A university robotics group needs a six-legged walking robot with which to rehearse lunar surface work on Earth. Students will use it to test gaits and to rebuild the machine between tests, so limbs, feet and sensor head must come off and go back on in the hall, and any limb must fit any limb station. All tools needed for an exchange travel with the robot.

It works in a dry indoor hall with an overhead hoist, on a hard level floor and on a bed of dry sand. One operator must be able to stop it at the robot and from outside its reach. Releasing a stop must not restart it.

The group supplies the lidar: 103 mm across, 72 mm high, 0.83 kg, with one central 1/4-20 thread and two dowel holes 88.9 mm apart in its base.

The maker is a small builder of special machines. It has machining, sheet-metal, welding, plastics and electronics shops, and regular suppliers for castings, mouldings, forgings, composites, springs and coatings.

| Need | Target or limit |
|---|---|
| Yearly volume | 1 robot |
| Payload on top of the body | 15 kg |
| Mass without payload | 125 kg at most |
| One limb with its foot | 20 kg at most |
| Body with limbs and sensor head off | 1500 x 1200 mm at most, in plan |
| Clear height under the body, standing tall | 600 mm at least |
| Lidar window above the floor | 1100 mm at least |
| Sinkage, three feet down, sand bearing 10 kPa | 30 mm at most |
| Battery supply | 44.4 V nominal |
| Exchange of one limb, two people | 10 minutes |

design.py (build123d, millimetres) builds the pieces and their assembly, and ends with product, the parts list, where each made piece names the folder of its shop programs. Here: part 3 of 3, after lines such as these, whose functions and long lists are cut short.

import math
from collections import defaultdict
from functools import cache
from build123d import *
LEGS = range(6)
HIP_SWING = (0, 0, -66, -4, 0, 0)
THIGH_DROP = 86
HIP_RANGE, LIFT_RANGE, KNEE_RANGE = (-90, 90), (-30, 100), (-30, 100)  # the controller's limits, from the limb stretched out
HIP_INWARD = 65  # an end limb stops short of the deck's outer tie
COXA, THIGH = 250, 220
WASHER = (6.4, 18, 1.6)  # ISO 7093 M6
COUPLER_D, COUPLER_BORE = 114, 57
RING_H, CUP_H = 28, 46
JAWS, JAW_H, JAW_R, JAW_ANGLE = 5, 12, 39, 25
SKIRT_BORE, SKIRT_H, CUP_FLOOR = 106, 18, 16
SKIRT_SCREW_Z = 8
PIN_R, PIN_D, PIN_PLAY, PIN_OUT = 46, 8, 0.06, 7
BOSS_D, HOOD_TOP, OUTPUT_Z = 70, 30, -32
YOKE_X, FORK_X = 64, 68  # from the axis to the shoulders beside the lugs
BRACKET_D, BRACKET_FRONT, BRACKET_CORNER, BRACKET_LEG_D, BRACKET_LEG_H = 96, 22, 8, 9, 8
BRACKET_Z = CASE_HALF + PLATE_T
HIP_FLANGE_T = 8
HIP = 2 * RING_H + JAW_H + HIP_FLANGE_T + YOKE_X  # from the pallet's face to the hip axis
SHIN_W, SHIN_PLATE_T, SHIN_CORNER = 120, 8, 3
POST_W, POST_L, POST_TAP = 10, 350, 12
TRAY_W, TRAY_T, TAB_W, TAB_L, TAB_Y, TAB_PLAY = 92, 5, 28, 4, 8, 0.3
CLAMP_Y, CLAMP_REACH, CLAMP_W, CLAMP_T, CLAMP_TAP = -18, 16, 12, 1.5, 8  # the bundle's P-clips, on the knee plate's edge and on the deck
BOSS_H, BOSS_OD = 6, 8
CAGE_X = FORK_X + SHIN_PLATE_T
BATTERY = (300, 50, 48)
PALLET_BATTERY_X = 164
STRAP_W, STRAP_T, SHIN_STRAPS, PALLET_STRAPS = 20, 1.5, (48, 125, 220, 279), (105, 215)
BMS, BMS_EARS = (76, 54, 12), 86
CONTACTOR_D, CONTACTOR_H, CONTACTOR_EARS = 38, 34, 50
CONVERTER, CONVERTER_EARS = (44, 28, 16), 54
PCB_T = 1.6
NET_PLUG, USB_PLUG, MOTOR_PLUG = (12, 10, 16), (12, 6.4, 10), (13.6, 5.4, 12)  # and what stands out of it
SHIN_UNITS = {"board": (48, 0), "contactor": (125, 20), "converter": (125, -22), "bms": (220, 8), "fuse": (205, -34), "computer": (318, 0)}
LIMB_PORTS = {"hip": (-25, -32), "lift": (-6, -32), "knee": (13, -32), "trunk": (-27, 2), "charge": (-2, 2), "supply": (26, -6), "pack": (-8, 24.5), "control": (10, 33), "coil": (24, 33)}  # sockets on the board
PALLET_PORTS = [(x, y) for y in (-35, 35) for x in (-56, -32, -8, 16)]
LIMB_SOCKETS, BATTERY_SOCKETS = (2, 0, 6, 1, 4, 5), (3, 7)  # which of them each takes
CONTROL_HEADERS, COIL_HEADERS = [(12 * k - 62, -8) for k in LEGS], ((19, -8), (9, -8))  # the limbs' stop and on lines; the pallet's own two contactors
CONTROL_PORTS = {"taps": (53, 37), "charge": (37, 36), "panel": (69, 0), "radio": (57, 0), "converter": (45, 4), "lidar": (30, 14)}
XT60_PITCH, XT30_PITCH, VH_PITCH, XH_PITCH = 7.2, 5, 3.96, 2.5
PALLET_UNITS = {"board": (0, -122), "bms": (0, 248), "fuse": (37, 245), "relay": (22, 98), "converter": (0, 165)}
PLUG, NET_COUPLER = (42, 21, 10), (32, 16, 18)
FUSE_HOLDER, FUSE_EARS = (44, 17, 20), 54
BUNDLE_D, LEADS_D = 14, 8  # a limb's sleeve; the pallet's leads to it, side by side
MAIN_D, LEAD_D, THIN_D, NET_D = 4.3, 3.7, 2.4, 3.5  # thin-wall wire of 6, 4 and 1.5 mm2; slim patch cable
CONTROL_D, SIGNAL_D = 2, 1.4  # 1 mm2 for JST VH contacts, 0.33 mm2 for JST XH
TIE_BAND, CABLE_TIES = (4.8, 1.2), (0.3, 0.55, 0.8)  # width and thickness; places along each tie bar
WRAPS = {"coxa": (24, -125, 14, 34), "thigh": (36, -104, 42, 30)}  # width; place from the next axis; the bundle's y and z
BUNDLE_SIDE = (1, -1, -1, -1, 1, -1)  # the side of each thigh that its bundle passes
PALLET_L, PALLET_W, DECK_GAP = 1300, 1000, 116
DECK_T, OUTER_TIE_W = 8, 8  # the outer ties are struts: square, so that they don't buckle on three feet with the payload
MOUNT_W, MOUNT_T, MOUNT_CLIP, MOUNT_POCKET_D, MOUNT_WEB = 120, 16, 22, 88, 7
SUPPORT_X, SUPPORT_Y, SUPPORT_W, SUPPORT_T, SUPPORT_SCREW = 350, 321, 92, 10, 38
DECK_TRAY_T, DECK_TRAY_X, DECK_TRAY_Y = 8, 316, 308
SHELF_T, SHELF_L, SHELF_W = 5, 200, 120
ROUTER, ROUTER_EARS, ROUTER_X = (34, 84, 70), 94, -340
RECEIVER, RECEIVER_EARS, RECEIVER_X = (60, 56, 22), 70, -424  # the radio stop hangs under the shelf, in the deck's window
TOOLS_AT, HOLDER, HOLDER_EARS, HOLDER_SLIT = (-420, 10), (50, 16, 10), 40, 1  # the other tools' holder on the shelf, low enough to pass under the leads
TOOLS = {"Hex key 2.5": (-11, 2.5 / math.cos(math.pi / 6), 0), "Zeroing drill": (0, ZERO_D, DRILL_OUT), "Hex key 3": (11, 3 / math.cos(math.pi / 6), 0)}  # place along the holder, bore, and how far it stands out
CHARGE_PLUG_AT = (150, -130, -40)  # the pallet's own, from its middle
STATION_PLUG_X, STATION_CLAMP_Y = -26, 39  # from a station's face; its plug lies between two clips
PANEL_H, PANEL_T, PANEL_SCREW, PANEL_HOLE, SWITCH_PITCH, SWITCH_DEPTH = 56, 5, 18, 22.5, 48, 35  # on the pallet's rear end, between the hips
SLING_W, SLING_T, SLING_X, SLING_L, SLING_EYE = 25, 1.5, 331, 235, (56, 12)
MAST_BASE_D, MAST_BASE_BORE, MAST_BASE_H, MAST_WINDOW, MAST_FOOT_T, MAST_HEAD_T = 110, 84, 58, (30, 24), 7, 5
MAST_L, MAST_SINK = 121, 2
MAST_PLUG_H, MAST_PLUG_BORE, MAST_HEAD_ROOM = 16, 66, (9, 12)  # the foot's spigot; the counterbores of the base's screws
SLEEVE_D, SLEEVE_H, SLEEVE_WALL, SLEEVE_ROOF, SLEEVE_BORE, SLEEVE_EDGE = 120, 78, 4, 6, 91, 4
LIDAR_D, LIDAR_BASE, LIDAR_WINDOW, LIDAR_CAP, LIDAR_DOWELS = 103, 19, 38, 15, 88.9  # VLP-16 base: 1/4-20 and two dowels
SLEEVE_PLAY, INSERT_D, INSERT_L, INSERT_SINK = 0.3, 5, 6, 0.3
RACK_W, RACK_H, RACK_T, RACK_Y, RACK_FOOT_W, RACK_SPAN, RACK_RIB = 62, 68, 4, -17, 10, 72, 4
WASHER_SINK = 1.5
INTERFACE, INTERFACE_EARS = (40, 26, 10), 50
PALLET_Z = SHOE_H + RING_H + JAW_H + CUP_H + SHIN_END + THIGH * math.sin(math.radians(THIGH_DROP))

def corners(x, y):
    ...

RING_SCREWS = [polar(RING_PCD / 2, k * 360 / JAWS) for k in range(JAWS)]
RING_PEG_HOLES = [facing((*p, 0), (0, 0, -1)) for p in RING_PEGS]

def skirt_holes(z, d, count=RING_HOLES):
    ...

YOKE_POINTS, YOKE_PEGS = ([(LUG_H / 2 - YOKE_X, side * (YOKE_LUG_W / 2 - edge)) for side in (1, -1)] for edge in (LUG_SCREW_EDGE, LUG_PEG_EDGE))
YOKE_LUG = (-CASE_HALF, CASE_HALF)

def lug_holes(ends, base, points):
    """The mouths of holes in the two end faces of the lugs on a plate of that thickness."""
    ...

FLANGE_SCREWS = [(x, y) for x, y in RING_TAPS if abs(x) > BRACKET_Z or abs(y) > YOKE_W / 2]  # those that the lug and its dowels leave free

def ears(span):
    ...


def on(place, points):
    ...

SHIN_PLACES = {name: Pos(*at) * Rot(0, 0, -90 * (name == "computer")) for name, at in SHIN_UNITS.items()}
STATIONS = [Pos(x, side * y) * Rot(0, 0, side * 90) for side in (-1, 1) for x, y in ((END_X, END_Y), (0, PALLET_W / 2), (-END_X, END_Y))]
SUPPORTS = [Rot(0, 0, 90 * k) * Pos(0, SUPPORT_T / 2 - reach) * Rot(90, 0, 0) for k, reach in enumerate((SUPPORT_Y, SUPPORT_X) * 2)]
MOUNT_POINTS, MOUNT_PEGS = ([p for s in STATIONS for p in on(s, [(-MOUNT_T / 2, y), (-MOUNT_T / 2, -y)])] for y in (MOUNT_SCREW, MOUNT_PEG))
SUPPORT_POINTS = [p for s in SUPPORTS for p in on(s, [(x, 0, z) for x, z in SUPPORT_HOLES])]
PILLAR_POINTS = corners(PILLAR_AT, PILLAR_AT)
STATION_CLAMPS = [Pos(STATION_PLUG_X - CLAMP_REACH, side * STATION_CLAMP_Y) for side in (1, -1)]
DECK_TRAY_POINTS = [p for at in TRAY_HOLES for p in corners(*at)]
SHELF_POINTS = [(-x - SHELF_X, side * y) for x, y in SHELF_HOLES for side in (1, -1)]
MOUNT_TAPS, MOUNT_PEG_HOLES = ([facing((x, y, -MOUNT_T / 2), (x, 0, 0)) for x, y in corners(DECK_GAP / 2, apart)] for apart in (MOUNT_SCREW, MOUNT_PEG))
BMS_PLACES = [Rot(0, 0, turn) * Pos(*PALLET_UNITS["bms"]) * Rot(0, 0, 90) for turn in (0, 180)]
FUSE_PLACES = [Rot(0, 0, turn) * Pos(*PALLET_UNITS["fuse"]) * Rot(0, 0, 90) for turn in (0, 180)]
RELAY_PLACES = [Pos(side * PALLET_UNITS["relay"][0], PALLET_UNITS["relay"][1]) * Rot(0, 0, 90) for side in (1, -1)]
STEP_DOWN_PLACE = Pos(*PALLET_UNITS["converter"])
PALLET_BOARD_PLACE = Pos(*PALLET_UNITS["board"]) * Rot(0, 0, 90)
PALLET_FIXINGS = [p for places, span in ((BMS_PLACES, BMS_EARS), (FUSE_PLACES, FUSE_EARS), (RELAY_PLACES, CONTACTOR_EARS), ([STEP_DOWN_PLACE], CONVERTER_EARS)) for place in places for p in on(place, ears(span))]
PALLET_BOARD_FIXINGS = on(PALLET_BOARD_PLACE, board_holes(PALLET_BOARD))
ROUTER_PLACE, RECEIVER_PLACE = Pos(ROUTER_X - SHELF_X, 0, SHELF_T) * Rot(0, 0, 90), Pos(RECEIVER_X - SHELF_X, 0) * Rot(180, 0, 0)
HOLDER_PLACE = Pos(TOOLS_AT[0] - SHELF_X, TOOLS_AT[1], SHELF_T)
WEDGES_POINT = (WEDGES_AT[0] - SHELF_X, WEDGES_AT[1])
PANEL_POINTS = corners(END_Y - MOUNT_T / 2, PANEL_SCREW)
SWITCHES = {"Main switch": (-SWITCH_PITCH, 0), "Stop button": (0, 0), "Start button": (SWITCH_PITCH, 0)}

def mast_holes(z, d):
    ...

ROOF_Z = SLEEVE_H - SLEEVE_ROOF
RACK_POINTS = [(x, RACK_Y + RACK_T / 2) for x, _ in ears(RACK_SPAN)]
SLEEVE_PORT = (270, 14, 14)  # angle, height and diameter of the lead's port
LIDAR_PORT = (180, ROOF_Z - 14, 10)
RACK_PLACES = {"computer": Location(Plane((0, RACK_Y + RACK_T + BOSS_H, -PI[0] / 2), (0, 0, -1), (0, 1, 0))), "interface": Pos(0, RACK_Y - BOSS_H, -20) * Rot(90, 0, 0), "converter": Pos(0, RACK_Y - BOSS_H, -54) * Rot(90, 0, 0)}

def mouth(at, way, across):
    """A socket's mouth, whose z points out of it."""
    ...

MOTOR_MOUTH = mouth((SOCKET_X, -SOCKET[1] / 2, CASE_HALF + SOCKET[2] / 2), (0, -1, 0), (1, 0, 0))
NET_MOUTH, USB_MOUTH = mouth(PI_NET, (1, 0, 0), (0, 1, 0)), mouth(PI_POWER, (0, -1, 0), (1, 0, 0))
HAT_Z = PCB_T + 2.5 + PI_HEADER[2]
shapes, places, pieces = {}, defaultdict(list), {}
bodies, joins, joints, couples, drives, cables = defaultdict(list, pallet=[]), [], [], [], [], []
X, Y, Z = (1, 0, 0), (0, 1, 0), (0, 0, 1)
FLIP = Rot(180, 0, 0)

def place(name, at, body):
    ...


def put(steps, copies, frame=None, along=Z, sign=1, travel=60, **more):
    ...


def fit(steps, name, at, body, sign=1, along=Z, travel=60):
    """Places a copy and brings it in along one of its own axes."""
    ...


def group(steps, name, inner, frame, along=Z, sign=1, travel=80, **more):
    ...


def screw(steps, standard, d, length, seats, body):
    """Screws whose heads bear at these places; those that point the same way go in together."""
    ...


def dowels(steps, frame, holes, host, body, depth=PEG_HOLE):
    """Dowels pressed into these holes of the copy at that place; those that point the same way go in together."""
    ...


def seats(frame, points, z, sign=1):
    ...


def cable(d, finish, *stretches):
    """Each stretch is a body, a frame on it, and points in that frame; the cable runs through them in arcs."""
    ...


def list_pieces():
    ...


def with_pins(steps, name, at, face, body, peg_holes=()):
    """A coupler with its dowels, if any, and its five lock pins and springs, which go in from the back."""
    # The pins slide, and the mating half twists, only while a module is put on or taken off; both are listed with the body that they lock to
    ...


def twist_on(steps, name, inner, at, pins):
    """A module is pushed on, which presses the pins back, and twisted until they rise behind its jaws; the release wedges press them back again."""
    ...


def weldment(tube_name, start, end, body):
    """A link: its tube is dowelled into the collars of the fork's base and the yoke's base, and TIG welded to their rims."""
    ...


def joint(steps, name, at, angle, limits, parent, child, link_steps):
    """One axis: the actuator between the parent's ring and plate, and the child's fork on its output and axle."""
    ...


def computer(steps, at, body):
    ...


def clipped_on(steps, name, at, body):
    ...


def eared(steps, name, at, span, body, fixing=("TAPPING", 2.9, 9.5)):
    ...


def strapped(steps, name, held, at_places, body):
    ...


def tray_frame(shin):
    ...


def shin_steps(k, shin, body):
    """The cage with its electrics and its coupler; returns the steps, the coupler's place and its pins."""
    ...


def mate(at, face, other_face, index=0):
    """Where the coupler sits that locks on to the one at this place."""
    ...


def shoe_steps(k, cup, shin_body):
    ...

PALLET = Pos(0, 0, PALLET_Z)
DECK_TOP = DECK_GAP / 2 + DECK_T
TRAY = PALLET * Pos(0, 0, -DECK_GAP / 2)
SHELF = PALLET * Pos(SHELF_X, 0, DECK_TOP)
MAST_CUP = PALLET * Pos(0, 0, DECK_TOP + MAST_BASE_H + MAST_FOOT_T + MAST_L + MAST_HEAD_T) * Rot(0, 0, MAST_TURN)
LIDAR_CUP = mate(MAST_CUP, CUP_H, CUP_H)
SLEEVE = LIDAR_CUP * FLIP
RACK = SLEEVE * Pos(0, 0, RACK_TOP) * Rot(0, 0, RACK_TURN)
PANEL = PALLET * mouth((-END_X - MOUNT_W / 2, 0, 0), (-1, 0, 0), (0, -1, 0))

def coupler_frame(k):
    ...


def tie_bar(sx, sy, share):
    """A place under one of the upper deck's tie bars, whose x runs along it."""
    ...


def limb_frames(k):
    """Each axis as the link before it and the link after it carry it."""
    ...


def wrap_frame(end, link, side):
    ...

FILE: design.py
def limb(order, k, pins):
    n, steps = k + 1, []
    hip, coxa, lift, thigh, knee, shin = limb_frames(k)
    ring = mate(coupler_frame(k), RING_H, RING_H)
    flange = ring * FLIP
    dowels(steps, ring, RING_PEG_HOLES, fit(steps, "Coupler ring", ring, "pallet"), "pallet")
    dowels(steps, flange, lug_holes(YOKE_LUG, HIP_FLANGE_T, YOKE_PEGS), fit(steps, "Hip flange", flange, "pallet", travel=20), "pallet")
    screw(steps, "ISO10642", 4, 16, seats(flange, FLANGE_SCREWS, HIP_FLANGE_T), "pallet")
    inward = hip.position.X * hip.position.Y
    swing = (-HIP_INWARD if inward < -1 else HIP_RANGE[0], HIP_INWARD if inward > 1 else HIP_RANGE[1])
    joint(steps, f"hip {n}", hip, HIP_SWING[k], swing, "pallet", f"coxa {n}", weldment("Coxa tube", coxa, lift, f"coxa {n}"))
    joint(steps, f"lift {n}", lift, THIGH_DROP, LIFT_RANGE, f"coxa {n}", f"thigh {n}", weldment("Thigh tube", thigh, knee, f"thigh {n}"))
    cage, cup, shoe_pins = shin_steps(k, shin, f"shin {n}")
    joint(steps, f"knee {n}", knee, 90 - THIGH_DROP, KNEE_RANGE, f"thigh {n}", f"shin {n}", cage)
    clipped_on(steps, "Cable clamp", shin * Pos(CAGE_X - SHIN_PLATE_T / 2, CLAMP_Y - CLAMP_REACH, SHIN_W / 2), f"shin {n}")
    for link, end, side in (("coxa", lift, 1), ("thigh", knee, BUNDLE_SIDE[k])):
        strapped(steps, f"{link.title()} wrap", f"{link.title()} tube-{len(places[link.title() + ' tube'])}", [wrap_frame(end, link, side)], f"{link} {n}")
    twist_on(order, f"limb {n}", steps, coupler_frame(k), pins)
    twist_on(order, f"shoe {n}", shoe_steps(k, cup, f"shin {n}"), cup, shoe_pins)


def pallet(order):
    """The two decks with their mounts, supports and electrics; returns the lock pins of each station."""
    b, pins, half = "pallet", {}, DECK_GAP / 2
    lower = fit(order, "Deck", PALLET * Pos(0, 0, -DECK_TOP), b)
    for k in range(len(STATIONS)):
        steps, at = [], coupler_frame(k)
        pins[k] = with_pins(steps, "Coupler ring", at, RING_H, b, RING_PEG_HOLES)[1]
        mount = fit(steps, "Coupler mount", at, b, -1, travel=20)
        screw(steps, "ISO4762", 4, 16, seats(at, RING_SCREWS, -MOUNT_WEB, -1), b)
        dowels(steps, at, MOUNT_PEG_HOLES, mount, b)
        group(order, f"station {k + 1}", steps, PALLET)
    put(order, [place("Mid support", PALLET * at, b) for at in SUPPORTS] + [place("Pillar", TRAY * Pos(*p), b) for p in PILLAR_POINTS], PALLET)
    screw(order, "ISO4762", 5, 20, seats(PALLET, MOUNT_POINTS + SUPPORT_POINTS + PILLAR_POINTS, -DECK_TOP, -1), b)
    steps, top = [], TRAY * Pos(0, 0, DECK_TRAY_T)
    tray = fit(steps, "Deck tray", TRAY, b)
    for side in (1, -1):
        battery = fit(steps, "Battery", top * Pos(side * PALLET_BATTERY_X, 0), b)
        strapped(steps, "Pallet strap", battery, [top * Pos(side * x, 0) for x in PALLET_STRAPS], b)
        joins.extend([strap, tray, "tie"] for strap in bodies[b][-len(PALLET_STRAPS) :])
    for name, where, span in (("Management board", BMS_PLACES, BMS_EARS), ("Fuse", FUSE_PLACES, FUSE_EARS), ("Contactor", RELAY_PLACES, CONTACTOR_EARS), ("Converter 24 V", [STEP_DOWN_PLACE], CONVERTER_EARS)):
        for at in where:
            eared(steps, name, top * at, span, b, ("ISO7380", 3, 8))
    put(steps, [place("Board spacer", top * Pos(*p), b) for p in PALLET_BOARD_FIXINGS], top, travel=20)
    fit(steps, "Pallet board", top * Pos(0, 0, BOSS_H) * PALLET_BOARD_PLACE, b)
    screw(steps, "ISO7380", 3, 14, seats(top, PALLET_BOARD_FIXINGS, BOSS_H + PCB_T), b)
    group(order, "electrics", steps, PALLET, travel=DECK_GAP + 20)
    screw(order, "ISO7380", 4, 12, seats(top, DECK_TRAY_POINTS, 0), b)
    upper = fit(order, "Deck", PALLET * Pos(0, 0, half), b)
    screw(order, "ISO7380", 5, 20, seats(PALLET, MOUNT_POINTS + SUPPORT_POINTS, DECK_TOP), b)
    steps, top = [], SHELF * Pos(0, 0, SHELF_T)
    fit(steps, "Shelf", SHELF, b)
    for name, at, span in (("Router", ROUTER_PLACE, ROUTER_EARS), ("Stop receiver", RECEIVER_PLACE, RECEIVER_EARS)):
        eared(steps, name, SHELF * at, span, b, ("ISO7380", 3, 6))
    group(order, "shelf", steps, PALLET)
    screw(order, "ISO7380", 4, 10, seats(top, SHELF_POINTS, 0), b)
    for k in range(JAWS):
        fit(order, "Release wedge", top * Pos(*WEDGES_POINT, k * PIN_D) * Rot(0, 0, -90), b, travel=20)
    screw(order, "ISO4762", 4, 45, seats(top, [WEDGES_POINT], JAWS * PIN_D), b)
    clip = fit(order, "Tool holder", SHELF * HOLDER_PLACE, b)
    screw(order, "ISO7380", 3, 14, seats(SHELF * HOLDER_PLACE, ears(HOLDER_EARS), HOLDER[2]), b)
    for name, (x, _, out) in TOOLS.items():
        at = SHELF * HOLDER_PLACE * mouth((x, HOLDER[1] / 2 + out, HOLDER[2] / 2), Y, (math.copysign(1, x), 0, 0))
        joins.append([fit(order, name, at, b, travel=80), clip, "press"])  # held by the slit bores' grip
    steps = []
    fit(steps, "Switch panel", PANEL, b)
    for name, at in SWITCHES.items():
        fit(steps, name, PANEL * Pos(*at, PANEL_T), b)
        fit(steps, "Button nut", PANEL * Pos(*at) * FLIP, b)
    group(order, "switches", steps, PANEL)
    screw(order, "ISO7380", 4, 12, seats(PANEL, PANEL_POINTS, PANEL_T), b)
    for station in STATIONS:
        for name, at in zip(("Cable clamp", "Lead clamp"), STATION_CLAMPS):
            clipped_on(order, name, PALLET * station * at * Pos(0, 0, DECK_TOP) * Rot(0, 0, -90), b)
    strapped(order, "Cable tie", upper, [PALLET * tie_bar(*signs, share) for signs in corners(1, 1) for share in CABLE_TIES], b)
    strapped(order, "Sling", lower, [PALLET * Rot(0, 0, turn) * Pos(SLING_X, 0, -DECK_TOP) for turn in (0, 180)], b)
    return pins

def mast(order):
    b, steps, welded, module, rack = "pallet", [], [], [], []
    base = PALLET * Pos(0, 0, DECK_TOP)
    foot = base * Pos(0, 0, MAST_BASE_H)
    fit(order, "Mast base", base, b)
    screw(order, "ISO4762", 5, 65, seats(foot, PILLAR_POINTS, -MAST_HEAD_ROOM[1]), b)
    ends = fit(welded, "Mast foot", foot, b)
    post = fit(welded, "Mast tube", foot * Pos(0, 0, MAST_FOOT_T - MAST_SINK), b)
    head = fit(welded, "Mast head", MAST_CUP * Pos(0, 0, -MAST_HEAD_T), b)
    joins.extend([[post, ends, "weld"], [post, head, "weld"]])
    pins = with_pins(steps, "Coupler cup", MAST_CUP, CUP_H, b)[1]  # on the bench, jaws down, until the post has shut the pins in
    group(steps, "post", welded, PALLET, sign=-1, travel=30)
    screw(steps, "ISO7380", 4, 12, [MAST_CUP * at for at in skirt_holes(SKIRT_SCREW_Z, COUPLER_D, JAWS)], b)
    group(order, "mast", steps, PALLET)
    screw(order, "ISO7380", 4, 20, [base * at for at in mast_holes(MAST_BASE_H, MAST_BASE_D)], b)
    sleeve = fit(module, "Lidar sleeve", SLEEVE, b)
    for at in skirt_holes(SKIRT_SCREW_Z, SKIRT_BORE - 2 * (SLEEVE_PLAY + INSERT_SINK)):
        joins.append([fit(module, "Insert", LIDAR_CUP * at, b, travel=10), sleeve, "press"])  # set with heat
    roof = SLEEVE * Pos(0, 0, SLEEVE_H)
    put(module, [place("Lidar base", roof, b), place("Lidar window", roof, b), place("Lidar cap", roof * Pos(0, 0, LIDAR_BASE + LIDAR_WINDOW), b)], roof)
    washer = SLEEVE * Pos(0, 0, ROOF_Z + WASHER_SINK) * FLIP
    fit(module, "Lidar washer", washer, b, travel=120)
    fit(module, "Lidar screw", washer * Pos(0, 0, WASHER[2]), b, travel=120)
    fit(rack, "Board rack", RACK, b)
    computer(rack, RACK * RACK_PLACES["computer"], b)
    eared(rack, "Lidar interface", RACK * RACK_PLACES["interface"], INTERFACE_EARS, b)
    eared(rack, "Converter 12 V", RACK * RACK_PLACES["converter"], CONVERTER_EARS, b)
    group(module, "rack", rack, SLEEVE, sign=-1, travel=130)
    screw(module, "TAPPING", 2.9, 13, seats(RACK, RACK_POINTS, -RACK_T, -1), b)
    fit(module, "Coupler cup", LIDAR_CUP, b, travel=60)
    screw(module, "ISO4762", 4, 10, [LIDAR_CUP * at for at in skirt_holes(SKIRT_SCREW_Z, COUPLER_D)], b)
    twist_on(order, "lidar module", module, MAST_CUP, pins)


# ---------------------------------------------------------------- harness
SLEEVED, RED, BLACK, GREY = "#17171a rubber", "#d8382a rubber", "black rubber", "#55585c rubber"
PAIR = ((RED, 1), (BLACK, -1))
BRANCH_D = 6
CUP_DEPTH = 4  # a lead's end in a plug's solder cup
FUSE_STUD = 14
UNIT_Z = TRAY_T + BOSS_H
LEAD_Z = (HOOD_TOP + BRACKET_Z + BRACKET_LEG_H) / 2  # between the actuator's hood and the axle bracket
PLUG_X = STATION_PLUG_X - HIP  # from the hip's axis
# The bundle's slack at a hip: its way on the coxa, and on from there on the pallet's side. From wrap to clip it is 480 long at least; a full swing takes 410
BESIDE_HIP = ((69, 52, -17), (1, 68, -31)), ((-46, 108, 10), (-50, 110, 93), (-101, 108, 134), (-161, 90, 99))
ABOVE_HIP = ((69, 48, 21), (54, 36, 79), (28, 13, 103)), ((-30, 4, 98), (-59, 56, 31), (-48, 72, -6), (-69, 105, -58), (-139, 136, -29), (-145, 119, 48), (-154, 86, 73))
OVER_HIP = ((75, 48, 9), (47, 72, 77)), ((-12, 101, 108), (-95, 119, 100), (-149, 88, 82))
ACROSS_HIP = ((62, 49, 44), (58, 28, 81), (23, -33, 96)), ((-22, -38, 94), (-95, 89, 89), (-136, 85, 81))
UNDER_HIP = ((68, 52, -22), (21, 85, -56)), ((-39, 99, -90), (-111, 129, -57), (-134, 140, 26), (-158, 94, 73))
# The hip motor's lead leaves the bundle at the wrap and hangs in a loop of its own, or where the bundle has slack on both sides, or at the clip
FROM_WRAP = ((98, 42, -14), (76, 43, -44), (36, 48, -80)), ((-24, 60, -98), (-84, 72, -84), (-104, 74, -30), (-82, 66, 30), (-58, 44, 50))
FROM_LOOP = (), ((-57, 50, 44), (-54, 36, 51))
FROM_CLIP = (), ((PLUG_X, 52, 75), (-140, 66, 73), (-84, 62, 56), (-58, 44, 52))
LIFT_LOOPS = {1: ((60, 48, 50), (2, 18, 102), (-28, -34, 94), (-76, -6, 52)), -1: ((54, -48, 50), (18, -18, 80), (-38, -28, 78), (-78, -2, 48))}  # by side; the first point is on the thigh
HIP_LOOPS = (BESIDE_HIP, ABOVE_HIP, OVER_HIP, ACROSS_HIP, UNDER_HIP, UNDER_HIP)
HIP_LEADS = (FROM_WRAP, FROM_LOOP, FROM_WRAP, FROM_CLIP, FROM_CLIP, FROM_CLIP)


def plug(order, at, body, along=Z, travel=12):
    fit(order, "Plug", at * Pos(0, 0, -PLUG[2] / 2), body, along=along, travel=travel)


def behind(at, grip):
    """Where the lead leaves a plug that sits in that socket."""
    return tuple((at * Pos(0, 0, grip[2])).position)


def through_clip(side, d):
    """The two ends of the clip at one side of a station's plug, from the outside in."""
    return [(PLUG_X, side * (STATION_CLAMP_Y + end * CLAMP_W / 2), DECK_TOP + CLAMP_T + d / 2) for end in (1, -1)]


def motor_leads(body, at, way_):
    """Bus and return, one above the other, under the axle bracket and round to the plug on the cover."""
    # The two thin CAN cores run with them, and aren't drawn
    for colour, v in PAIR:
        cable(THIN_D, colour, (body, at, *[(x, y, z + v * THIN_D / 2) for x, y, z in (*way_, (10, -28, LEAD_Z), (26, -34, LEAD_Z - 1), (38, -30, 29), behind(MOTOR_MOUTH, MOTOR_PLUG))]))


def wire_limb(order, k):
    n, s, half = k + 1, BUNDLE_SIDE[k], PLUG[0] / 2
    hip, coxa, lift, thigh, knee, shin = limb_frames(k)
    on_coxa, on_thigh, on_shin, tray = f"coxa {n}", f"thigh {n}", f"shin {n}", tray_frame(shin)
    (cw, cx, cy, cz), (tw, tx, ty, tz) = WRAPS["coxa"], WRAPS["thigh"]

    def in_shin(d, colour, *points):
        cable(d, colour, (on_shin, tray, *points))

    def down(name, aside=0):
        x, y = on(SHIN_PLACES["board"], [LIMB_PORTS[name]])[0]
        return (x + aside, y, UNIT_Z + 16), (x + aside, y, UNIT_Z + PCB_T)

    # The sleeved bundle, from the limb's board to the pallet: three motors' pairs, bus, return, CAN, Ethernet, the stop line and the on line. Its cores aren't drawn inside the sleeve
    grip, (mx, my, mz) = SHIN_W / 2 + CLAMP_T + BUNDLE_D / 2, (44, 26, 42)
    cable(BUNDLE_D, SLEEVED, (on_shin, tray, (mx, my, mz), (37, 54, 29)), (on_shin, shin, (FORK_X + 12, CLAMP_Y, grip), (FORK_X - 4, CLAMP_Y, grip), (8, 12 * s - 16, 96)),
          (on_thigh, knee, (-42, s * (ty + 2), 72), (tx + tw / 2, s * ty, tz + 1), (tx - tw / 2, s * ty, tz + 1)), (on_thigh, thigh, LIFT_LOOPS[s][0]),
          (on_coxa, lift, *LIFT_LOOPS[s][1:], (cx + cw / 2, cy, cz + 1), (cx - cw / 2, cy, cz + 1)), (on_coxa, coxa, *HIP_LOOPS[k][0]),
          ("pallet", hip, *HIP_LOOPS[k][1], *through_clip(1, BUNDLE_D), (PLUG_X, half, DECK_TOP + BUNDLE_D / 2 + 1)))
    for name, v in (("hip", -1), ("lift", 0), ("knee", 1)):
        in_shin(BRANCH_D, BLACK, (mx + 3 * v, my, mz + 2), (mx + 12 * v, -10, 48), *down(name))
    for colour, v in PAIR:
        in_shin(LEAD_D, colour, (mx + 2 * v, my, mz - 3), (32 + 3 * v, 9, 40), *down("trunk", v * XT60_PITCH / 2))
        in_shin(SIGNAL_D, GREY, (mx + 4, my + v, mz), (54, 27 + v, 39), *down("control", v * XH_PITCH))
    # motor power and CAN: from the bundle through a plug to each actuator
    for body, at, side, start in ((on_thigh, knee, -s, [(-136, s * 42, 38), (-134, s * 12, 44), (-120, -s * 14, 39)]), (on_coxa, lift, -1, [(-152, cy, 42), (-134, -6, 44), (-118, -17, 39)])):
        plug(order, at * Pos(-62 - half, side * 20, 37.5), body)
        cable(BRANCH_D, BLACK, (body, at, *start, (-62 - 2 * half, side * 20, 37.5)))
        motor_leads(body, at, [(-62, side * 20, 36), (-48, side * 18.5, LEAD_Z), (-33, side * 16, LEAD_Z), (-18, -13 + 6 * side, LEAD_Z)])
    plug(order, hip * Pos(-53, 0, 52) * Rot(0, 0, 90), "pallet")
    cable(BRANCH_D, BLACK, (on_coxa, coxa, *HIP_LEADS[k][0]), ("pallet", hip, *HIP_LEADS[k][1], (-53, half, 52)))
    motor_leads("pallet", hip, [(-53, -half, 52), (-54, -33, 45), (-50, -29, 35), (-38, -17, LEAD_Z), (-18, -19, LEAD_Z)])
    # in the shin: battery, plug, fuse, management board, contactor, board
    top, (bx, by), (kx, ky), (vx, vy), (fx, fy), (px, _) = (POST_L - BATTERY[0]) / 2, *(SHIN_UNITS[name] for name in ("bms", "contactor", "converter", "fuse", "computer"))
    bms_x, bms_z, bms_top, stud_z, fuse_top = bx - BMS[0] / 2, UNIT_Z + BMS[2] / 2, UNIT_Z + BMS[2], UNIT_Z + CONTACTOR_H + 5 + MAIN_D / 2, UNIT_Z + FUSE_HOLDER[2]
    plug(order, tray * Pos(92, -34, 48), on_shin)
    for colour, v in PAIR:
        in_shin(MAIN_D, colour, (top, -12, 4 * v - 24), (11 + 2 * v, -26, 4 * v - 22), (11 + 2.5 * v, -50, -8), (22 + 2.5 * v, -53, 22), (48, 2.5 * v - 46, 44), (92 - half, 3 * v - 34, 48))
    in_shin(MAIN_D, RED, (92 + half, -31, 48), (150, -33, 49), (fx - FUSE_STUD - 8, fy, 44), (fx - FUSE_STUD, fy, fuse_top))
    in_shin(MAIN_D, RED, (fx + FUSE_STUD, fy, fuse_top), (230, -24, 44), (238, -10, bms_top))
    in_shin(MAIN_D, BLACK, (92 + half, -37, 48), (150, -33, 42), (184, -16, 37), (196, -10, bms_top))
    in_shin(THIN_D, GREY, (POST_L - top - 26, -BATTERY[1] / 2, -16), (290, -42, -14), (272, -53, 2), (256, -42, 18), (250, by - BMS[1] / 2, bms_z))  # cell taps and thermistor
    in_shin(MAIN_D, RED, (bms_x, 26, bms_z), (166, 24, 32), (156, 22, 54), (kx + 9, ky, stud_z))
    in_shin(MAIN_D, RED, (kx - 9, ky, stud_z), (96, 10, 52), *down("supply", XT60_PITCH / 2))
    in_shin(MAIN_D, BLACK, (bms_x, -2, bms_z), (162, -3, 26), (125, -4, 36), (84, -12, 40), *down("supply", -XT60_PITCH / 2))
    for colour, v in PAIR:
        in_shin(CONTROL_D, colour, (vx - CONVERTER[0] / 2, vy + 4 + 2 * v, UNIT_Z + 12), (92, 2 * v - 14, 28), (80, 4 + 1.5 * v, 35), (54, 14 + 1.5 * v, 35), *down("pack", v * VH_PITCH))  # the computer's converter, behind the board's relay
        in_shin(SIGNAL_D, colour, (kx - CONTACTOR_D / 2, ky + 2 * v, UNIT_Z + 20), (86, 28 + 2 * v, 36), *down("coil", -v * XH_PITCH / 2))
    in_shin(CONTROL_D, RED, (kx + 9, ky, stud_z), (124, 26, 60), (90, 20, 44), (54, 19, 34), *down("pack"))  # the pack, ahead of the contactor
    in_shin(NET_D, BLACK, (vx + 14, vy, UNIT_Z + CONVERTER[2]), (156, -12, 40), (200, 18, 34), (236, 40, 28), (262, 37, 17), behind(Pos(0, 0, UNIT_Z) * SHIN_PLACES["computer"] * USB_MOUTH, USB_PLUG))  # 5 V, two cores
    in_shin(THIN_D, GREY, (px, 26, UNIT_Z + HAT_Z + PCB_T + 9), (px - 14, 27, 46), (250, 32, 42), (160, 45, 36), (90, 42, 40), (60, 20, 47), (mx + 3, my, mz + 3))  # CAN
    slack = [(px - 28, 30, 50), (px + 4, 14, 84), (px - 6, -46, 98), (px - 66, -66, 98), (px - 116, -28, 88), (px - 134, 18, 62)] if k == 1 else [(250, 28, 36)]
    in_shin(NET_D, BLACK, behind(Pos(0, 0, UNIT_Z) * SHIN_PLACES["computer"] * NET_MOUTH, NET_PLUG), (330, -74, 20), (312, -75, 21), (296, -58, 24), (280, -20, 32), *slack, (150, 50, 28), (88, 46, 34), (60, 16, 43), (mx + 3, my, mz - 1))  # Ethernet
    plug(order, tray * Pos(410, -s * 34, 74), on_shin)
    for colour, v in PAIR:  # the charger's way to this limb's pack
        in_shin(LEAD_D, colour, *down("charge", v * XT60_PITCH / 2)[::-1], (64, 2 + 2 * v, 50), (100, 2 * v - s * 20, 68), (220, 2 * v - s * 44, 76), (330, 2 * v - s * 52, 80), (410 - half, 2 * v - s * 34, 74))


def wire_pallet(order):
    b, floor, half = "pallet", DECK_TRAY_T - DECK_GAP / 2, PLUG[0] / 2
    (rx, ry), (fx, fy), bms, step_down = PALLET_UNITS["relay"], PALLET_UNITS["fuse"], PALLET_UNITS["bms"][1] - BMS[0] / 2, PALLET_UNITS["converter"][1]
    router = ROUTER_X - ROUTER[0] / 2

    def in_pallet(d, colour, *points):
        cable(d, colour, (b, PALLET, *points))

    def down(at, aside=0):
        x, y = on(PALLET_BOARD_PLACE, [(at[0] + aside, at[1])])[0]
        return (x, y, floor + 30), (x, y, floor + BOSS_H + PCB_T)

    for k in LEGS:  # bus, return, stop line and on line, from each limb's plug through the second clip to the board
        hip, (x, y, _) = limb_frames(k)[0], STATIONS[k].position
        sx, sy = math.copysign(1, x), math.copysign(1, y)
        plug(order, hip * Pos(PLUG_X, 0, DECK_TOP + PLUG[2] / 2) * Rot(0, 0, 90), b)
        (socket_x, socket_y, _), _ = down(PALLET_PORTS[LIMB_SOCKETS[k]])
        for colour, v in (*PAIR, (GREY, 1), (GREY, -1)):
            u, w = (v * SIGNAL_D / 2, 2.7) if colour == GREY else (v * LEAD_D / 2, 0)
            start = (b, hip, (PLUG_X + u, -half, DECK_TOP + PLUG[2] / 2 + w), *[(px + u, py, pz + w) for px, py, pz in through_clip(-1, LEADS_D)[::-1]])
            if abs(x) > 1:
                inward = [(662, 46 + u, 72), (646, 20 + u, 50), (600, 16 + u, 30)] if sx * sy > 0 else [(522, 54 + u, 76), (500, 26 + u, 66)]
                run = [(sx * px, sy * py, pz) for px, py, pz in (*inward, (450, 20 + u, 18), (SUPPORT_X, 22 + u, 12), (200, 22 + 4 * u, 18 + 4 * u), (60, 12 + u, 16))] + [(sx * (12 + u), -22, 18), (sx * (12 + u), -60, 16)]
            else:
                run = [(sy * (62 + u), sy * 456, 75), (sy * (46 + u), sy * 428, 80), (sy * (16 + u), sy * 410, 66), (sy * (8 + u), sy * 380, 24), (u, sy * SUPPORT_Y, 10), (4 * u, sy * 235, 14)] + [(3 * u, 100, 26), (u, 0, 28), (u, -70, 22)] * (sy > 0)
            run = [(px, py, pz + 2 * w) for px, py, pz in run]
            if colour != GREY:
                cable(LEAD_D, colour, start, (b, PALLET, *run, (socket_x * 0.8, socket_y + 2 * u + math.copysign(14, run[-1][1] - socket_y), 2), *down(PALLET_PORTS[LIMB_SOCKETS[k]], v * XT60_PITCH / 2)))
            else:
                cable(SIGNAL_D, colour, start, (b, PALLET, *run, *down(CONTROL_HEADERS[k], v * XH_PITCH)))
    stud, edge, bms_top, fuse_top = floor + CONTACTOR_H + 5 + MAIN_D / 2, floor + BMS[2] / 2, floor + BMS[2], floor + FUSE_HOLDER[2]
    for sx, port, coil in zip((1, -1), BATTERY_SOCKETS, COIL_HEADERS):  # each pallet battery feeds the bus through its plug, fuse, management board and a contactor
        side, (px, py, pz) = PALLET * Rot(0, 0, 90 - 90 * sx), (62, 160, floor + 56)  # the plug hangs under the deck's window, clear of the contactors
        plug(order, side * Pos(px, py, pz) * Rot(0, 0, -90), b, Y, 400)
        for colour, v in PAIR:
            cable(MAIN_D, colour, (b, side, (PALLET_BATTERY_X - BATTERY[0] / 2, 0, floor + 30 + 4 * v), (3, 16, floor + 36 + 4 * v), (14 + 2.5 * v, 54, floor + 56), (50 + 3 * v, 100, floor + 60), (px + 3 * v, py - half + CUP_DEPTH, pz)))
        cable(MAIN_D, RED, (b, side, (px + 3, py + half - CUP_DEPTH, pz), (54, 210, floor + 50), (fx, fy - FUSE_STUD, fuse_top)))
        cable(MAIN_D, RED, (b, side, (fx, fy + FUSE_STUD, fuse_top), (27, 264, floor + 33), (12, 268, bms_top)))
        cable(MAIN_D, BLACK, (b, side, (px - 3, py + half - CUP_DEPTH, pz), (40, 206, floor + 48), (16, 228, bms_top)))
        cable(THIN_D, GREY, (b, side, (70, BATTERY[1] / 2, floor + 26), (66, 60, floor + 24), (56, 150, floor + 18), (54, 250, floor + 12), (46, 282, floor + 9), (BMS[1] / 2, 281, edge)))  # cell taps and thermistor
        feed = [(-14, bms, edge), (-12, bms - 18, floor + 20), (6, 150, stud + 4)] if sx > 0 else [(14, -bms, edge), (15, 10 - bms, floor + 28), (14, -150, floor + 66), (-6, 0, floor + 70), (-16, 62, stud + 14)]
        in_pallet(MAIN_D, RED, *feed, (sx * rx, ry + sx * 9, stud))
        in_pallet(CONTROL_D, RED, (sx * rx, ry + sx * 9, stud), (sx * 8, 80, stud + 22), (sx * 4 - 8, 0, stud + 14), (sx * 2 - 20, -52, floor + 48), *down(CONTROL_PORTS["taps"], sx * VH_PITCH / 2))  # the controls' supply from either battery, and its charge
        in_pallet(MAIN_D, RED, (sx * rx, ry - sx * 9, stud), (sx * 14, 66, stud + 22), (sx * 10, 0, stud + 16), (sx * 22, -76, floor + 54), *down(PALLET_PORTS[port], XT60_PITCH / 2))
        back = [(0, bms - 20, floor + 24), (-4, 120, floor + 60), (-4, 0, floor + 62), (20, -84, floor + 52)] if sx > 0 else [(-2, 10 - bms, floor + 28), (-20, -146, floor + 56)]
        in_pallet(MAIN_D, BLACK, (0, sx * bms, edge), *back, *down(PALLET_PORTS[port], -XT60_PITCH / 2))
        for colour, v in PAIR:  # the contactor's coil
            in_pallet(SIGNAL_D, colour, (sx * (rx - 13.5), ry - 13.5, floor + 18 + 2 * v), (sx * 4, 60, floor + 24 + 2 * v), (sx * 3, 0, floor + 16 + 2 * v), (sx * 3 + 4, -70, floor + 44 + 2 * v), *down(coil, -v * XH_PITCH / 2))
    in_pallet(MAIN_D, GREY, (10, step_down, floor + CONVERTER[2]), (8, 140, floor + 54), (6, 0, floor + 52), (2, -56, floor + 52), *down(CONTROL_PORTS["converter"]))  # three cores: 44 V in, 24 V out, return
    px, py, pz = CHARGE_PLUG_AT
    plug(order, PALLET * Pos(*CHARGE_PLUG_AT), b, travel=200)
    for colour, v in PAIR:  # the charger's way to the pallet's two packs
        in_pallet(THIN_D, colour, *down(CONTROL_PORTS["charge"], v * XT30_PITCH / 2)[::-1], (-18, 2 * v - 98, 6), (40, 2 * v - 112, 10), (92, py + 2 * v, -24), (px - half + CUP_DEPTH, py + 3 * v, pz))
    for colour, v in PAIR:  # its 24 V also goes to the router
        in_pallet(THIN_D, colour, (2 * v - 8, step_down, floor + CONVERTER[2]), (2 * v - 6, 140, floor + 66), (2 * v - 10, 30, 36), (-60, 2 * v - 4, 36), (-250, 2 * v - 8, 28), (-SUPPORT_X, 2 * v - 6, 24), (-450, 2 * v, 30), (-482, 2 * v, 66), (-456, 2 * v, 106), (router, 2 * v, DECK_TOP + 52))
    fan = (-560, 0, 0)
    in_pallet(BRANCH_D, GREY, *down(CONTROL_PORTS["panel"])[::-1], (-8, -32, 2), (-50, -4, 8), (-200, 0, 8), (-SUPPORT_X, 0, 6), fan)  # to the switches, seven cores; the stop button and the start button share one
    in_pallet(BRANCH_D, GREY, *down(CONTROL_PORTS["radio"])[::-1], (-8, -38, 12), (-50, -11, 16), (-200, 8, 18), (-SUPPORT_X - 10, 8, 18), (-388, 12, 24), (RECEIVER_X + RECEIVER[0] / 2 - 14, 14, DECK_TOP - RECEIVER[2]))  # to the radio stop, five cores
    for name, (u, _) in SWITCHES.items():
        for x, y in corners(4, 4)[: 4 if name == "Stop button" else 2]:
            cable(CONTROL_D, RED, (b, PALLET, fan), (b, PANEL, (0.7 * (u + x), 0.7 * y, -60), (u + x, y, PANEL_T - SWITCH_DEPTH)))
    for k in LEGS:  # each limb's Ethernet leaves its bundle behind the clip, and goes through a coupler and, except from the two rear limbs, along the tie bars to the router
        hip, (x, y, _) = limb_frames(k)[0], STATIONS[k].position
        sx, sy, high, reach = math.copysign(1, x), math.copysign(1, y), DECK_TOP + NET_D / 2, NET_COUPLER[0] / 2
        lane = (1 if abs(x) > 1 else -1) * sy * NET_D / 2

        def along(end, shares):
            return [tuple((tie_bar(end, sy, share) * Pos(0, lane, DECK_T + NET_D / 2)).position) for share in shares]

        shares = (0.2, *CABLE_TIES, 0.9)
        home = [*along(-1, shares[::-1]), (-332, sy * (76 + lane * sy), 74), (-362, sy * (66 + lane * sy), 88), (-392, sy * (52 + 2 * lane * sy), 96)]
        out = [(610, -sy * 4, 94), (570, sy * 4, 98)] if sx * sy > 0 else []
        run = [(sx * px, py, pz) for px, py, pz in (*out, (520, sy * 16, 84))] if abs(x) > 1 else [(sy * 20, sy * 400, 82), (-14, sy * 352, 78), (-44, sy * 334, 74)]
        run += [(-470, sy * 12, 90)] if x < -1 else [(440, sy * 46, high + 2), (380, sy * 54, high + 4), *along(1, shares), (0, sy * 332, high + 6), *home] if x > 1 else home
        fit(order, "Net coupler", hip * Pos(PLUG_X - 30, 0, DECK_TOP) * Rot(0, 0, 90), b, travel=12)
        cable(NET_D, BLACK, (b, hip, (PLUG_X - 5, half + 6, 76), (PLUG_X - 20, 30, 78), (PLUG_X - 30, reach, 75)))
        jack = (sy * (8 + 14 * (0 if x < -1 else 1 + (x > 1))), DECK_TOP + 30)
        cable(NET_D, BLACK, (b, hip, (PLUG_X - 30, -reach, 75), (PLUG_X - 36, -34, 82)), (b, PALLET, *run, (router - 22, *jack), (router, *jack)))


def wire_lidar():
    b, z, back, pi = "pallet", SLEEVE_PORT[1], RACK_Y - BOSS_H, RACK_PLACES["computer"]
    interface, converter, (x, y) = RACK_PLACES["interface"].position.Z, RACK_PLACES["converter"].position.Z, on(PALLET_BOARD_PLACE, [CONTROL_PORTS["lidar"]])[0]
    board = DECK_TRAY_T - DECK_GAP / 2 + BOSS_H + PCB_T
    for colour, v in PAIR:  # the module's supply runs down the outside of the mast
        cable(LEAD_D, RED if v > 0 else "#a82820 rubber", (b, RACK, (14 + 2 * v, back - CONVERTER[2], converter)),
              (b, SLEEVE, (2 * v, -51, z), (2 * v, -62, z - 1), (2 * v, -70, z - 18), (4 * v + 6, -64, -60), (6 * v + 14, -60, -112), (6 * v + 26, -32, -170), (6 * v + 52, -20, -212), (4 * v + 70, -12, -248), (2 * v + 88, -4, -300)),
              (b, PALLET, (44, 2 * v - 76, 22), (x + 8, y + 2.5 * v, -4), (x, y + 2.5 * v, board)))
        cable(THIN_D, colour, (b, RACK, (8 + 4 * v, back - 6, converter + CONVERTER[1] / 2), (8 + 4 * v, back - 6, interface - INTERFACE[1] / 2)))
    cable(NET_D, BLACK, (b, RACK, (CONVERTER[0] / 2, back - 10, converter + 9), (36, -28, -38), (48, -16, -24), (49, -6, -14), behind(pi * USB_MOUTH, USB_PLUG)))  # 5 V, two cores
    cable(NET_D, GREY, (b, RACK, behind(pi * NET_MOUTH, NET_PLUG), (-13, -9, -116), (-8, -22, -104), (-10, -25, -86), (-24, -32, -72), (-33, -32, -50), (-31, -31, -34), (-INTERFACE[0] / 2, back - 7, interface - 8)))  # the lidar's Ethernet
    z = LIDAR_PORT[1]
    cable(LEAD_D, BLACK, (b, SLEEVE, (-LIDAR_D / 2, 0, SLEEVE_H + 9), (-66, 0, SLEEVE_H + 5), (-72, 0, z + 12), (-61, 0, z), (-50, -2, z - 2)), (b, RACK, (-35, -30, interface + 7), (-INTERFACE[0] / 2, back - 7, interface + 6)))


def gait():
    """The limbs that stand askew step into line; all six feet push the body ahead; the limbs lift and swing forward in pairs; and a last push brings the body over its feet."""
    stride, raised, show = 22, 66, []
    hips, back = {k: HIP_SWING[k] for k in LEGS}, {k: -1 if k < 3 else 1 for k in LEGS}
    tread = COXA + THIGH * math.cos(math.radians(THIGH_DROP))

    def pose(k, swing, high=None):
        """A limb's angles from the stance. On the floor its thigh reaches out as the hip swings, so that the foot keeps to a straight track."""
        if high is None:
            high = round(THIGH_DROP - math.degrees(math.acos((tread / math.cos(math.radians(swing)) - COXA) / THIGH)), 3)
        return {f"hip {k + 1}": swing - HIP_SWING[k], f"lift {k + 1}": -high, f"knee {k + 1}": high}

    def step(limbs, ahead):
        for share, high in ((0.5, raised), (1, None)):
            move = {}
            for k in limbs:
                move |= pose(k, hips[k] + share * (-back[k] * ahead - hips[k]), high)
            show.append({"move": move, "seconds": 0.7})

    def push(start, end):
        for share in (0.25, 0.5, 0.75, 1):
            move = {}
            for k in LEGS:
                hips[k] = back[k] * (start + share * (end - start))
                move |= pose(k, hips[k])
            show.append({"move": move, "seconds": 0.25})

    step([k for k in LEGS if HIP_SWING[k]], 0)
    push(0, stride)
    for pair in ((0, 5), (1, 4), (2, 3)):
        step([k for k in pair if k in LEGS], stride)
    push(-stride, 0)
    return [stage for stage in show if stage["move"]]


def copies(name):
    return [at * shapes[name] for at in places[name]]


if __name__ == "__main__":
    order = []
    list_pieces()
    station_pins = pallet(order)
    mast(order)
    for leg in LEGS:
        limb(order, leg, station_pins[leg])
        wire_limb(order, leg)
    wire_pallet(order)
    wire_lidar()
    assembly = Compound(children=[
        *copies("Coupler ring"),  # Coupler ring
        *copies("Coupler cup"),  # Coupler cup
        *copies("Case ring"),  # Case ring
        *copies("Case plate"),  # Case plate
        *copies("Axle bracket"),  # Axle bracket
        *copies("Output cheek"),  # Output cheek
        *copies("Axle cheek"),  # Axle cheek
        *copies("Yoke base"),  # Yoke base
        *copies("Fork base"),  # Fork base
        *copies("Coxa tube"),  # Coxa tube
        *copies("Thigh tube"),  # Thigh tube
        *copies("Hip flange"),  # Hip flange
        *copies("Knee plate"),  # Knee plate
        *copies("Ankle plate"),  # Ankle plate
        *copies("Shin post"),  # Shin post
        *copies("Coupler mount"),  # Coupler mount
        *copies("Mid support"),  # Mid support
        *copies("Pillar"),  # Pillar
        *copies("Mast base"),  # Mast base
        *copies("Mast foot"),  # Mast foot
        *copies("Mast tube"),  # Mast tube
        *copies("Mast head"),  # Mast head
        *copies("Deck"),  # Deck
        *copies("Cross brace"),  # Cross brace
        *copies("Lock pin"),  # Lock pin
        *copies("Lock spring"),  # Lock spring
        *copies("Axle"),  # Axle
        *copies("Bowl"),  # Bowl
        *copies("Shin tray"),  # Shin tray
        *copies("Lidar sleeve"),  # Lidar sleeve
        *copies("Board rack"),  # Board rack
        *copies("Release wedge"),  # Release wedge
        *copies("Tool holder"),  # Tool holder
        *copies("Deck tray"),  # Deck tray
        *copies("Shelf"),  # Shelf
        *copies("Switch panel"),  # Switch panel
        *copies("Limb board"),  # Limb board
        *copies("Pallet board"),  # Pallet board
        *copies("Shoe shim"),  # Shoe shim
        *copies("Orange disc"),  # Orange disc
        *copies("Amber disc"),  # Amber disc
        *copies("Green disc"),  # Green disc
        *copies("Blue disc"),  # Blue disc
        *copies("Pink adapter"),  # Pink adapter
        *copies("Amber adapter"),  # Amber adapter
        *copies("Lime adapter"),  # Lime adapter
        *copies("Blue adapter"),  # Blue adapter
        *copies("Actuator case"),  # Actuator case
        *copies("Actuator cover"),  # Actuator cover
        *copies("Stator"),  # Stator
        *copies("Rotor"),  # Rotor
        *copies("Rotor bearing"),  # Rotor bearing
        *copies("Ring gear"),  # Ring gear
        *copies("First stage"),  # First stage
        *copies("Actuator output"),  # Actuator output
        *copies("Output bearing"),  # Output bearing
        *copies("Driver"),  # Driver
        *copies("Bearing inner ring"),  # Bearing inner ring
        *copies("Bearing outer ring"),  # Bearing outer ring
        *copies("Retainer"),  # Retainer
        *copies("Lidar washer"),  # Lidar washer
        *copies("Dowel"),  # Dowel
        *copies("Bond"),  # Bond
        *copies("Insert"),  # Insert
        *copies("Turntable top"),  # Turntable top
        *copies("Turntable base"),  # Turntable base
        *copies("Battery"),  # Battery
        *copies("Management board"),  # Management board
        *copies("Contactor"),  # Contactor
        *copies("Converter 5 V"),  # Converter 5 V
        *copies("Converter 12 V"),  # Converter 12 V
        *copies("Converter 24 V"),  # Converter 24 V
        *copies("Computer"),  # Computer
        *copies("CAN adapter"),  # CAN adapter
        *copies("Lidar interface"),  # Lidar interface
        *copies("Router"),  # Router
        *copies("Stop receiver"),  # Stop receiver
        *copies("Stop button"),  # Stop button
        *copies("Start button"),  # Start button
        *copies("Main switch"),  # Main switch
        *copies("Button nut"),  # Button nut
        *copies("Plug"),  # Plug
        *copies("Net coupler"),  # Net coupler
        *copies("Motor plug"),  # Motor plug
        *copies("Net plug"),  # Net plug
        *copies("USB plug"),  # USB plug
        *copies("Fuse"),  # Fuse
        *copies("Cable clamp"),  # Cable clamp
        *copies("Lead clamp"),  # Lead clamp
        *copies("Cable tie"),  # Cable tie
        *copies("Board spacer"),  # Board spacer
        *copies("Shin strap"),  # Shin strap
        *copies("Pallet strap"),  # Pallet strap
        *copies("Coxa wrap"),  # Coxa wrap
        *copies("Thigh wrap"),  # Thigh wrap
        *copies("Sling"),  # Sling
        *copies("Hex key 2.5"),  # Hex key 2.5
        *copies("Hex key 3"),  # Hex key 3
        *copies("Zeroing drill"),  # Zeroing drill
        *copies("Lidar base"),  # Lidar base
        *copies("Lidar window"),  # Lidar window
        *copies("Lidar cap"),  # Lidar cap
        *copies("Lidar screw"),  # Lidar screw
        *copies("Cap screw M4x16"),  # Cap screw M4x16
        *copies("Cap screw M4x45"),  # Cap screw M4x45
        *copies("Cap screw M5x20"),  # Cap screw M5x20
        *copies("Button screw M3x8"),  # Button screw M3x8
        *copies("Button screw M3x14"),  # Button screw M3x14
        *copies("Button screw M4x12"),  # Button screw M4x12
        *copies("Button screw M5x16"),  # Button screw M5x16
        *copies("Button screw M3x6"),  # Button screw M3x6
        *copies("Button screw M4x10"),  # Button screw M4x10
        *copies("Button screw M4x8"),  # Button screw M4x8
        *copies("Cap screw M5x65"),  # Cap screw M5x65
        *copies("Button screw M4x20"),  # Button screw M4x20
        *copies("Tapping screw 2.2x6.5"),  # Tapping screw 2.2x6.5
        *copies("Tapping screw 2.9x9.5"),  # Tapping screw 2.9x9.5
        *copies("Tapping screw 2.9x13"),  # Tapping screw 2.9x13
        *copies("Cap screw M4x10"),  # Cap screw M4x10
        *copies("Countersunk screw M4x16"),  # Countersunk screw M4x16
        *copies("Button screw M3x12"),  # Button screw M3x12
        *copies("Cap screw M3x25"),  # Cap screw M3x25
        *copies("Button screw M6x10"),  # Button screw M6x10
        *copies("Button screw M5x20"),  # Button screw M5x20
        *copies("Button screw M4x25"),  # Button screw M4x25
    ])

    product = {
        "name": "WORMS-1 six-legged reconfigurable lunar walker",
        "yearly": 1,
        "pieces": {name: pieces[name] for name in pieces if places[name]},
        "bodies": dict(bodies),
        "joins": joins,
        "joints": joints,
        "couples": couples,
        "drives": drives,
        "tools": [{"on": "Deck-2", "at": [0, 0, PALLET_Z + DECK_TOP], "payload_kg": 15}],  # the load lies on the upper deck, round the mast
        "balances": True,  # it walks, with four feet down at the least
        "carries": [{"on": ["Deck-2"], "newtons": 150}],
        # Rails. Bus: 44.4 V, 21 A rated and 57 A peak in each limb, from its battery by plug, 60 A fuse, management board and contactor to its limb board, in 6 mm2.
        # The six limb boards, in 4 mm2 with a 40 A fuse at each end, and the two pallet batteries, wired like the limbs', share it at the pallet board. Each board has a suppressor across it.
        # Each management board lets 5 A (1 C) at most into its pack, so packs of unlike charge level out gently.
        # Charging, switched off, 50.4 V 4 A: each ankle's plug (7.5 A fuse) reaches that limb's pack, and the pallet's plug its two packs, ahead of the contactors. No charger reaches the bus.
        # Controls: 44.4 V 5 A from either pallet battery ahead of its contactor, by fuse, diode and the main switch, to the 24 V converter, the radio stop, the lidar module and the on line.
        # On line: 44.4 V 25 mA, to a relay on each limb board that joins the pack to the 5 V converter. The main switch so turns every computer off, and a limb whose hip plug is pulled is dead.
        # Stop line: 24 V 0.7 A, to the eight contactor coils, with a diode on each board. Both lines reach a limb by the signal poles of its plug, in 0.33 mm2, and return by the trunk.
        # 24 V 3 A: to the router, the run relay and the stop line. 5 V 5 A: each shin's converter to its computer, which runs on through a stop.
        # 12 V 3 A and 5 V 3 A: the lidar module's converter to the lidar and to its computer, which reaches the router by radio.
        # Motors: each has its driver and encoder inside, and takes bus (19 A peak, 20 A fuse, 1.5 mm2) and CAN from the shin's bundle through its own plug. There are no brakes and no fans.
        # Start button: lies behind both stops and pulls in the run relay, which holds itself and charges the bus through 4.7 ohm and a resettable fuse; the ready relay then feeds the stop line.
        # Stop button and radio stop (worked from outside the limbs' reach; it also opens when the link is lost): each cuts both the 24 V and the charging of the bus. The drives stay dead until the next start.
        "cables": cables,
        "order": order,
        "show": gait(),
        "spec": {"grams": 110000, "volts": 44.4},
    }
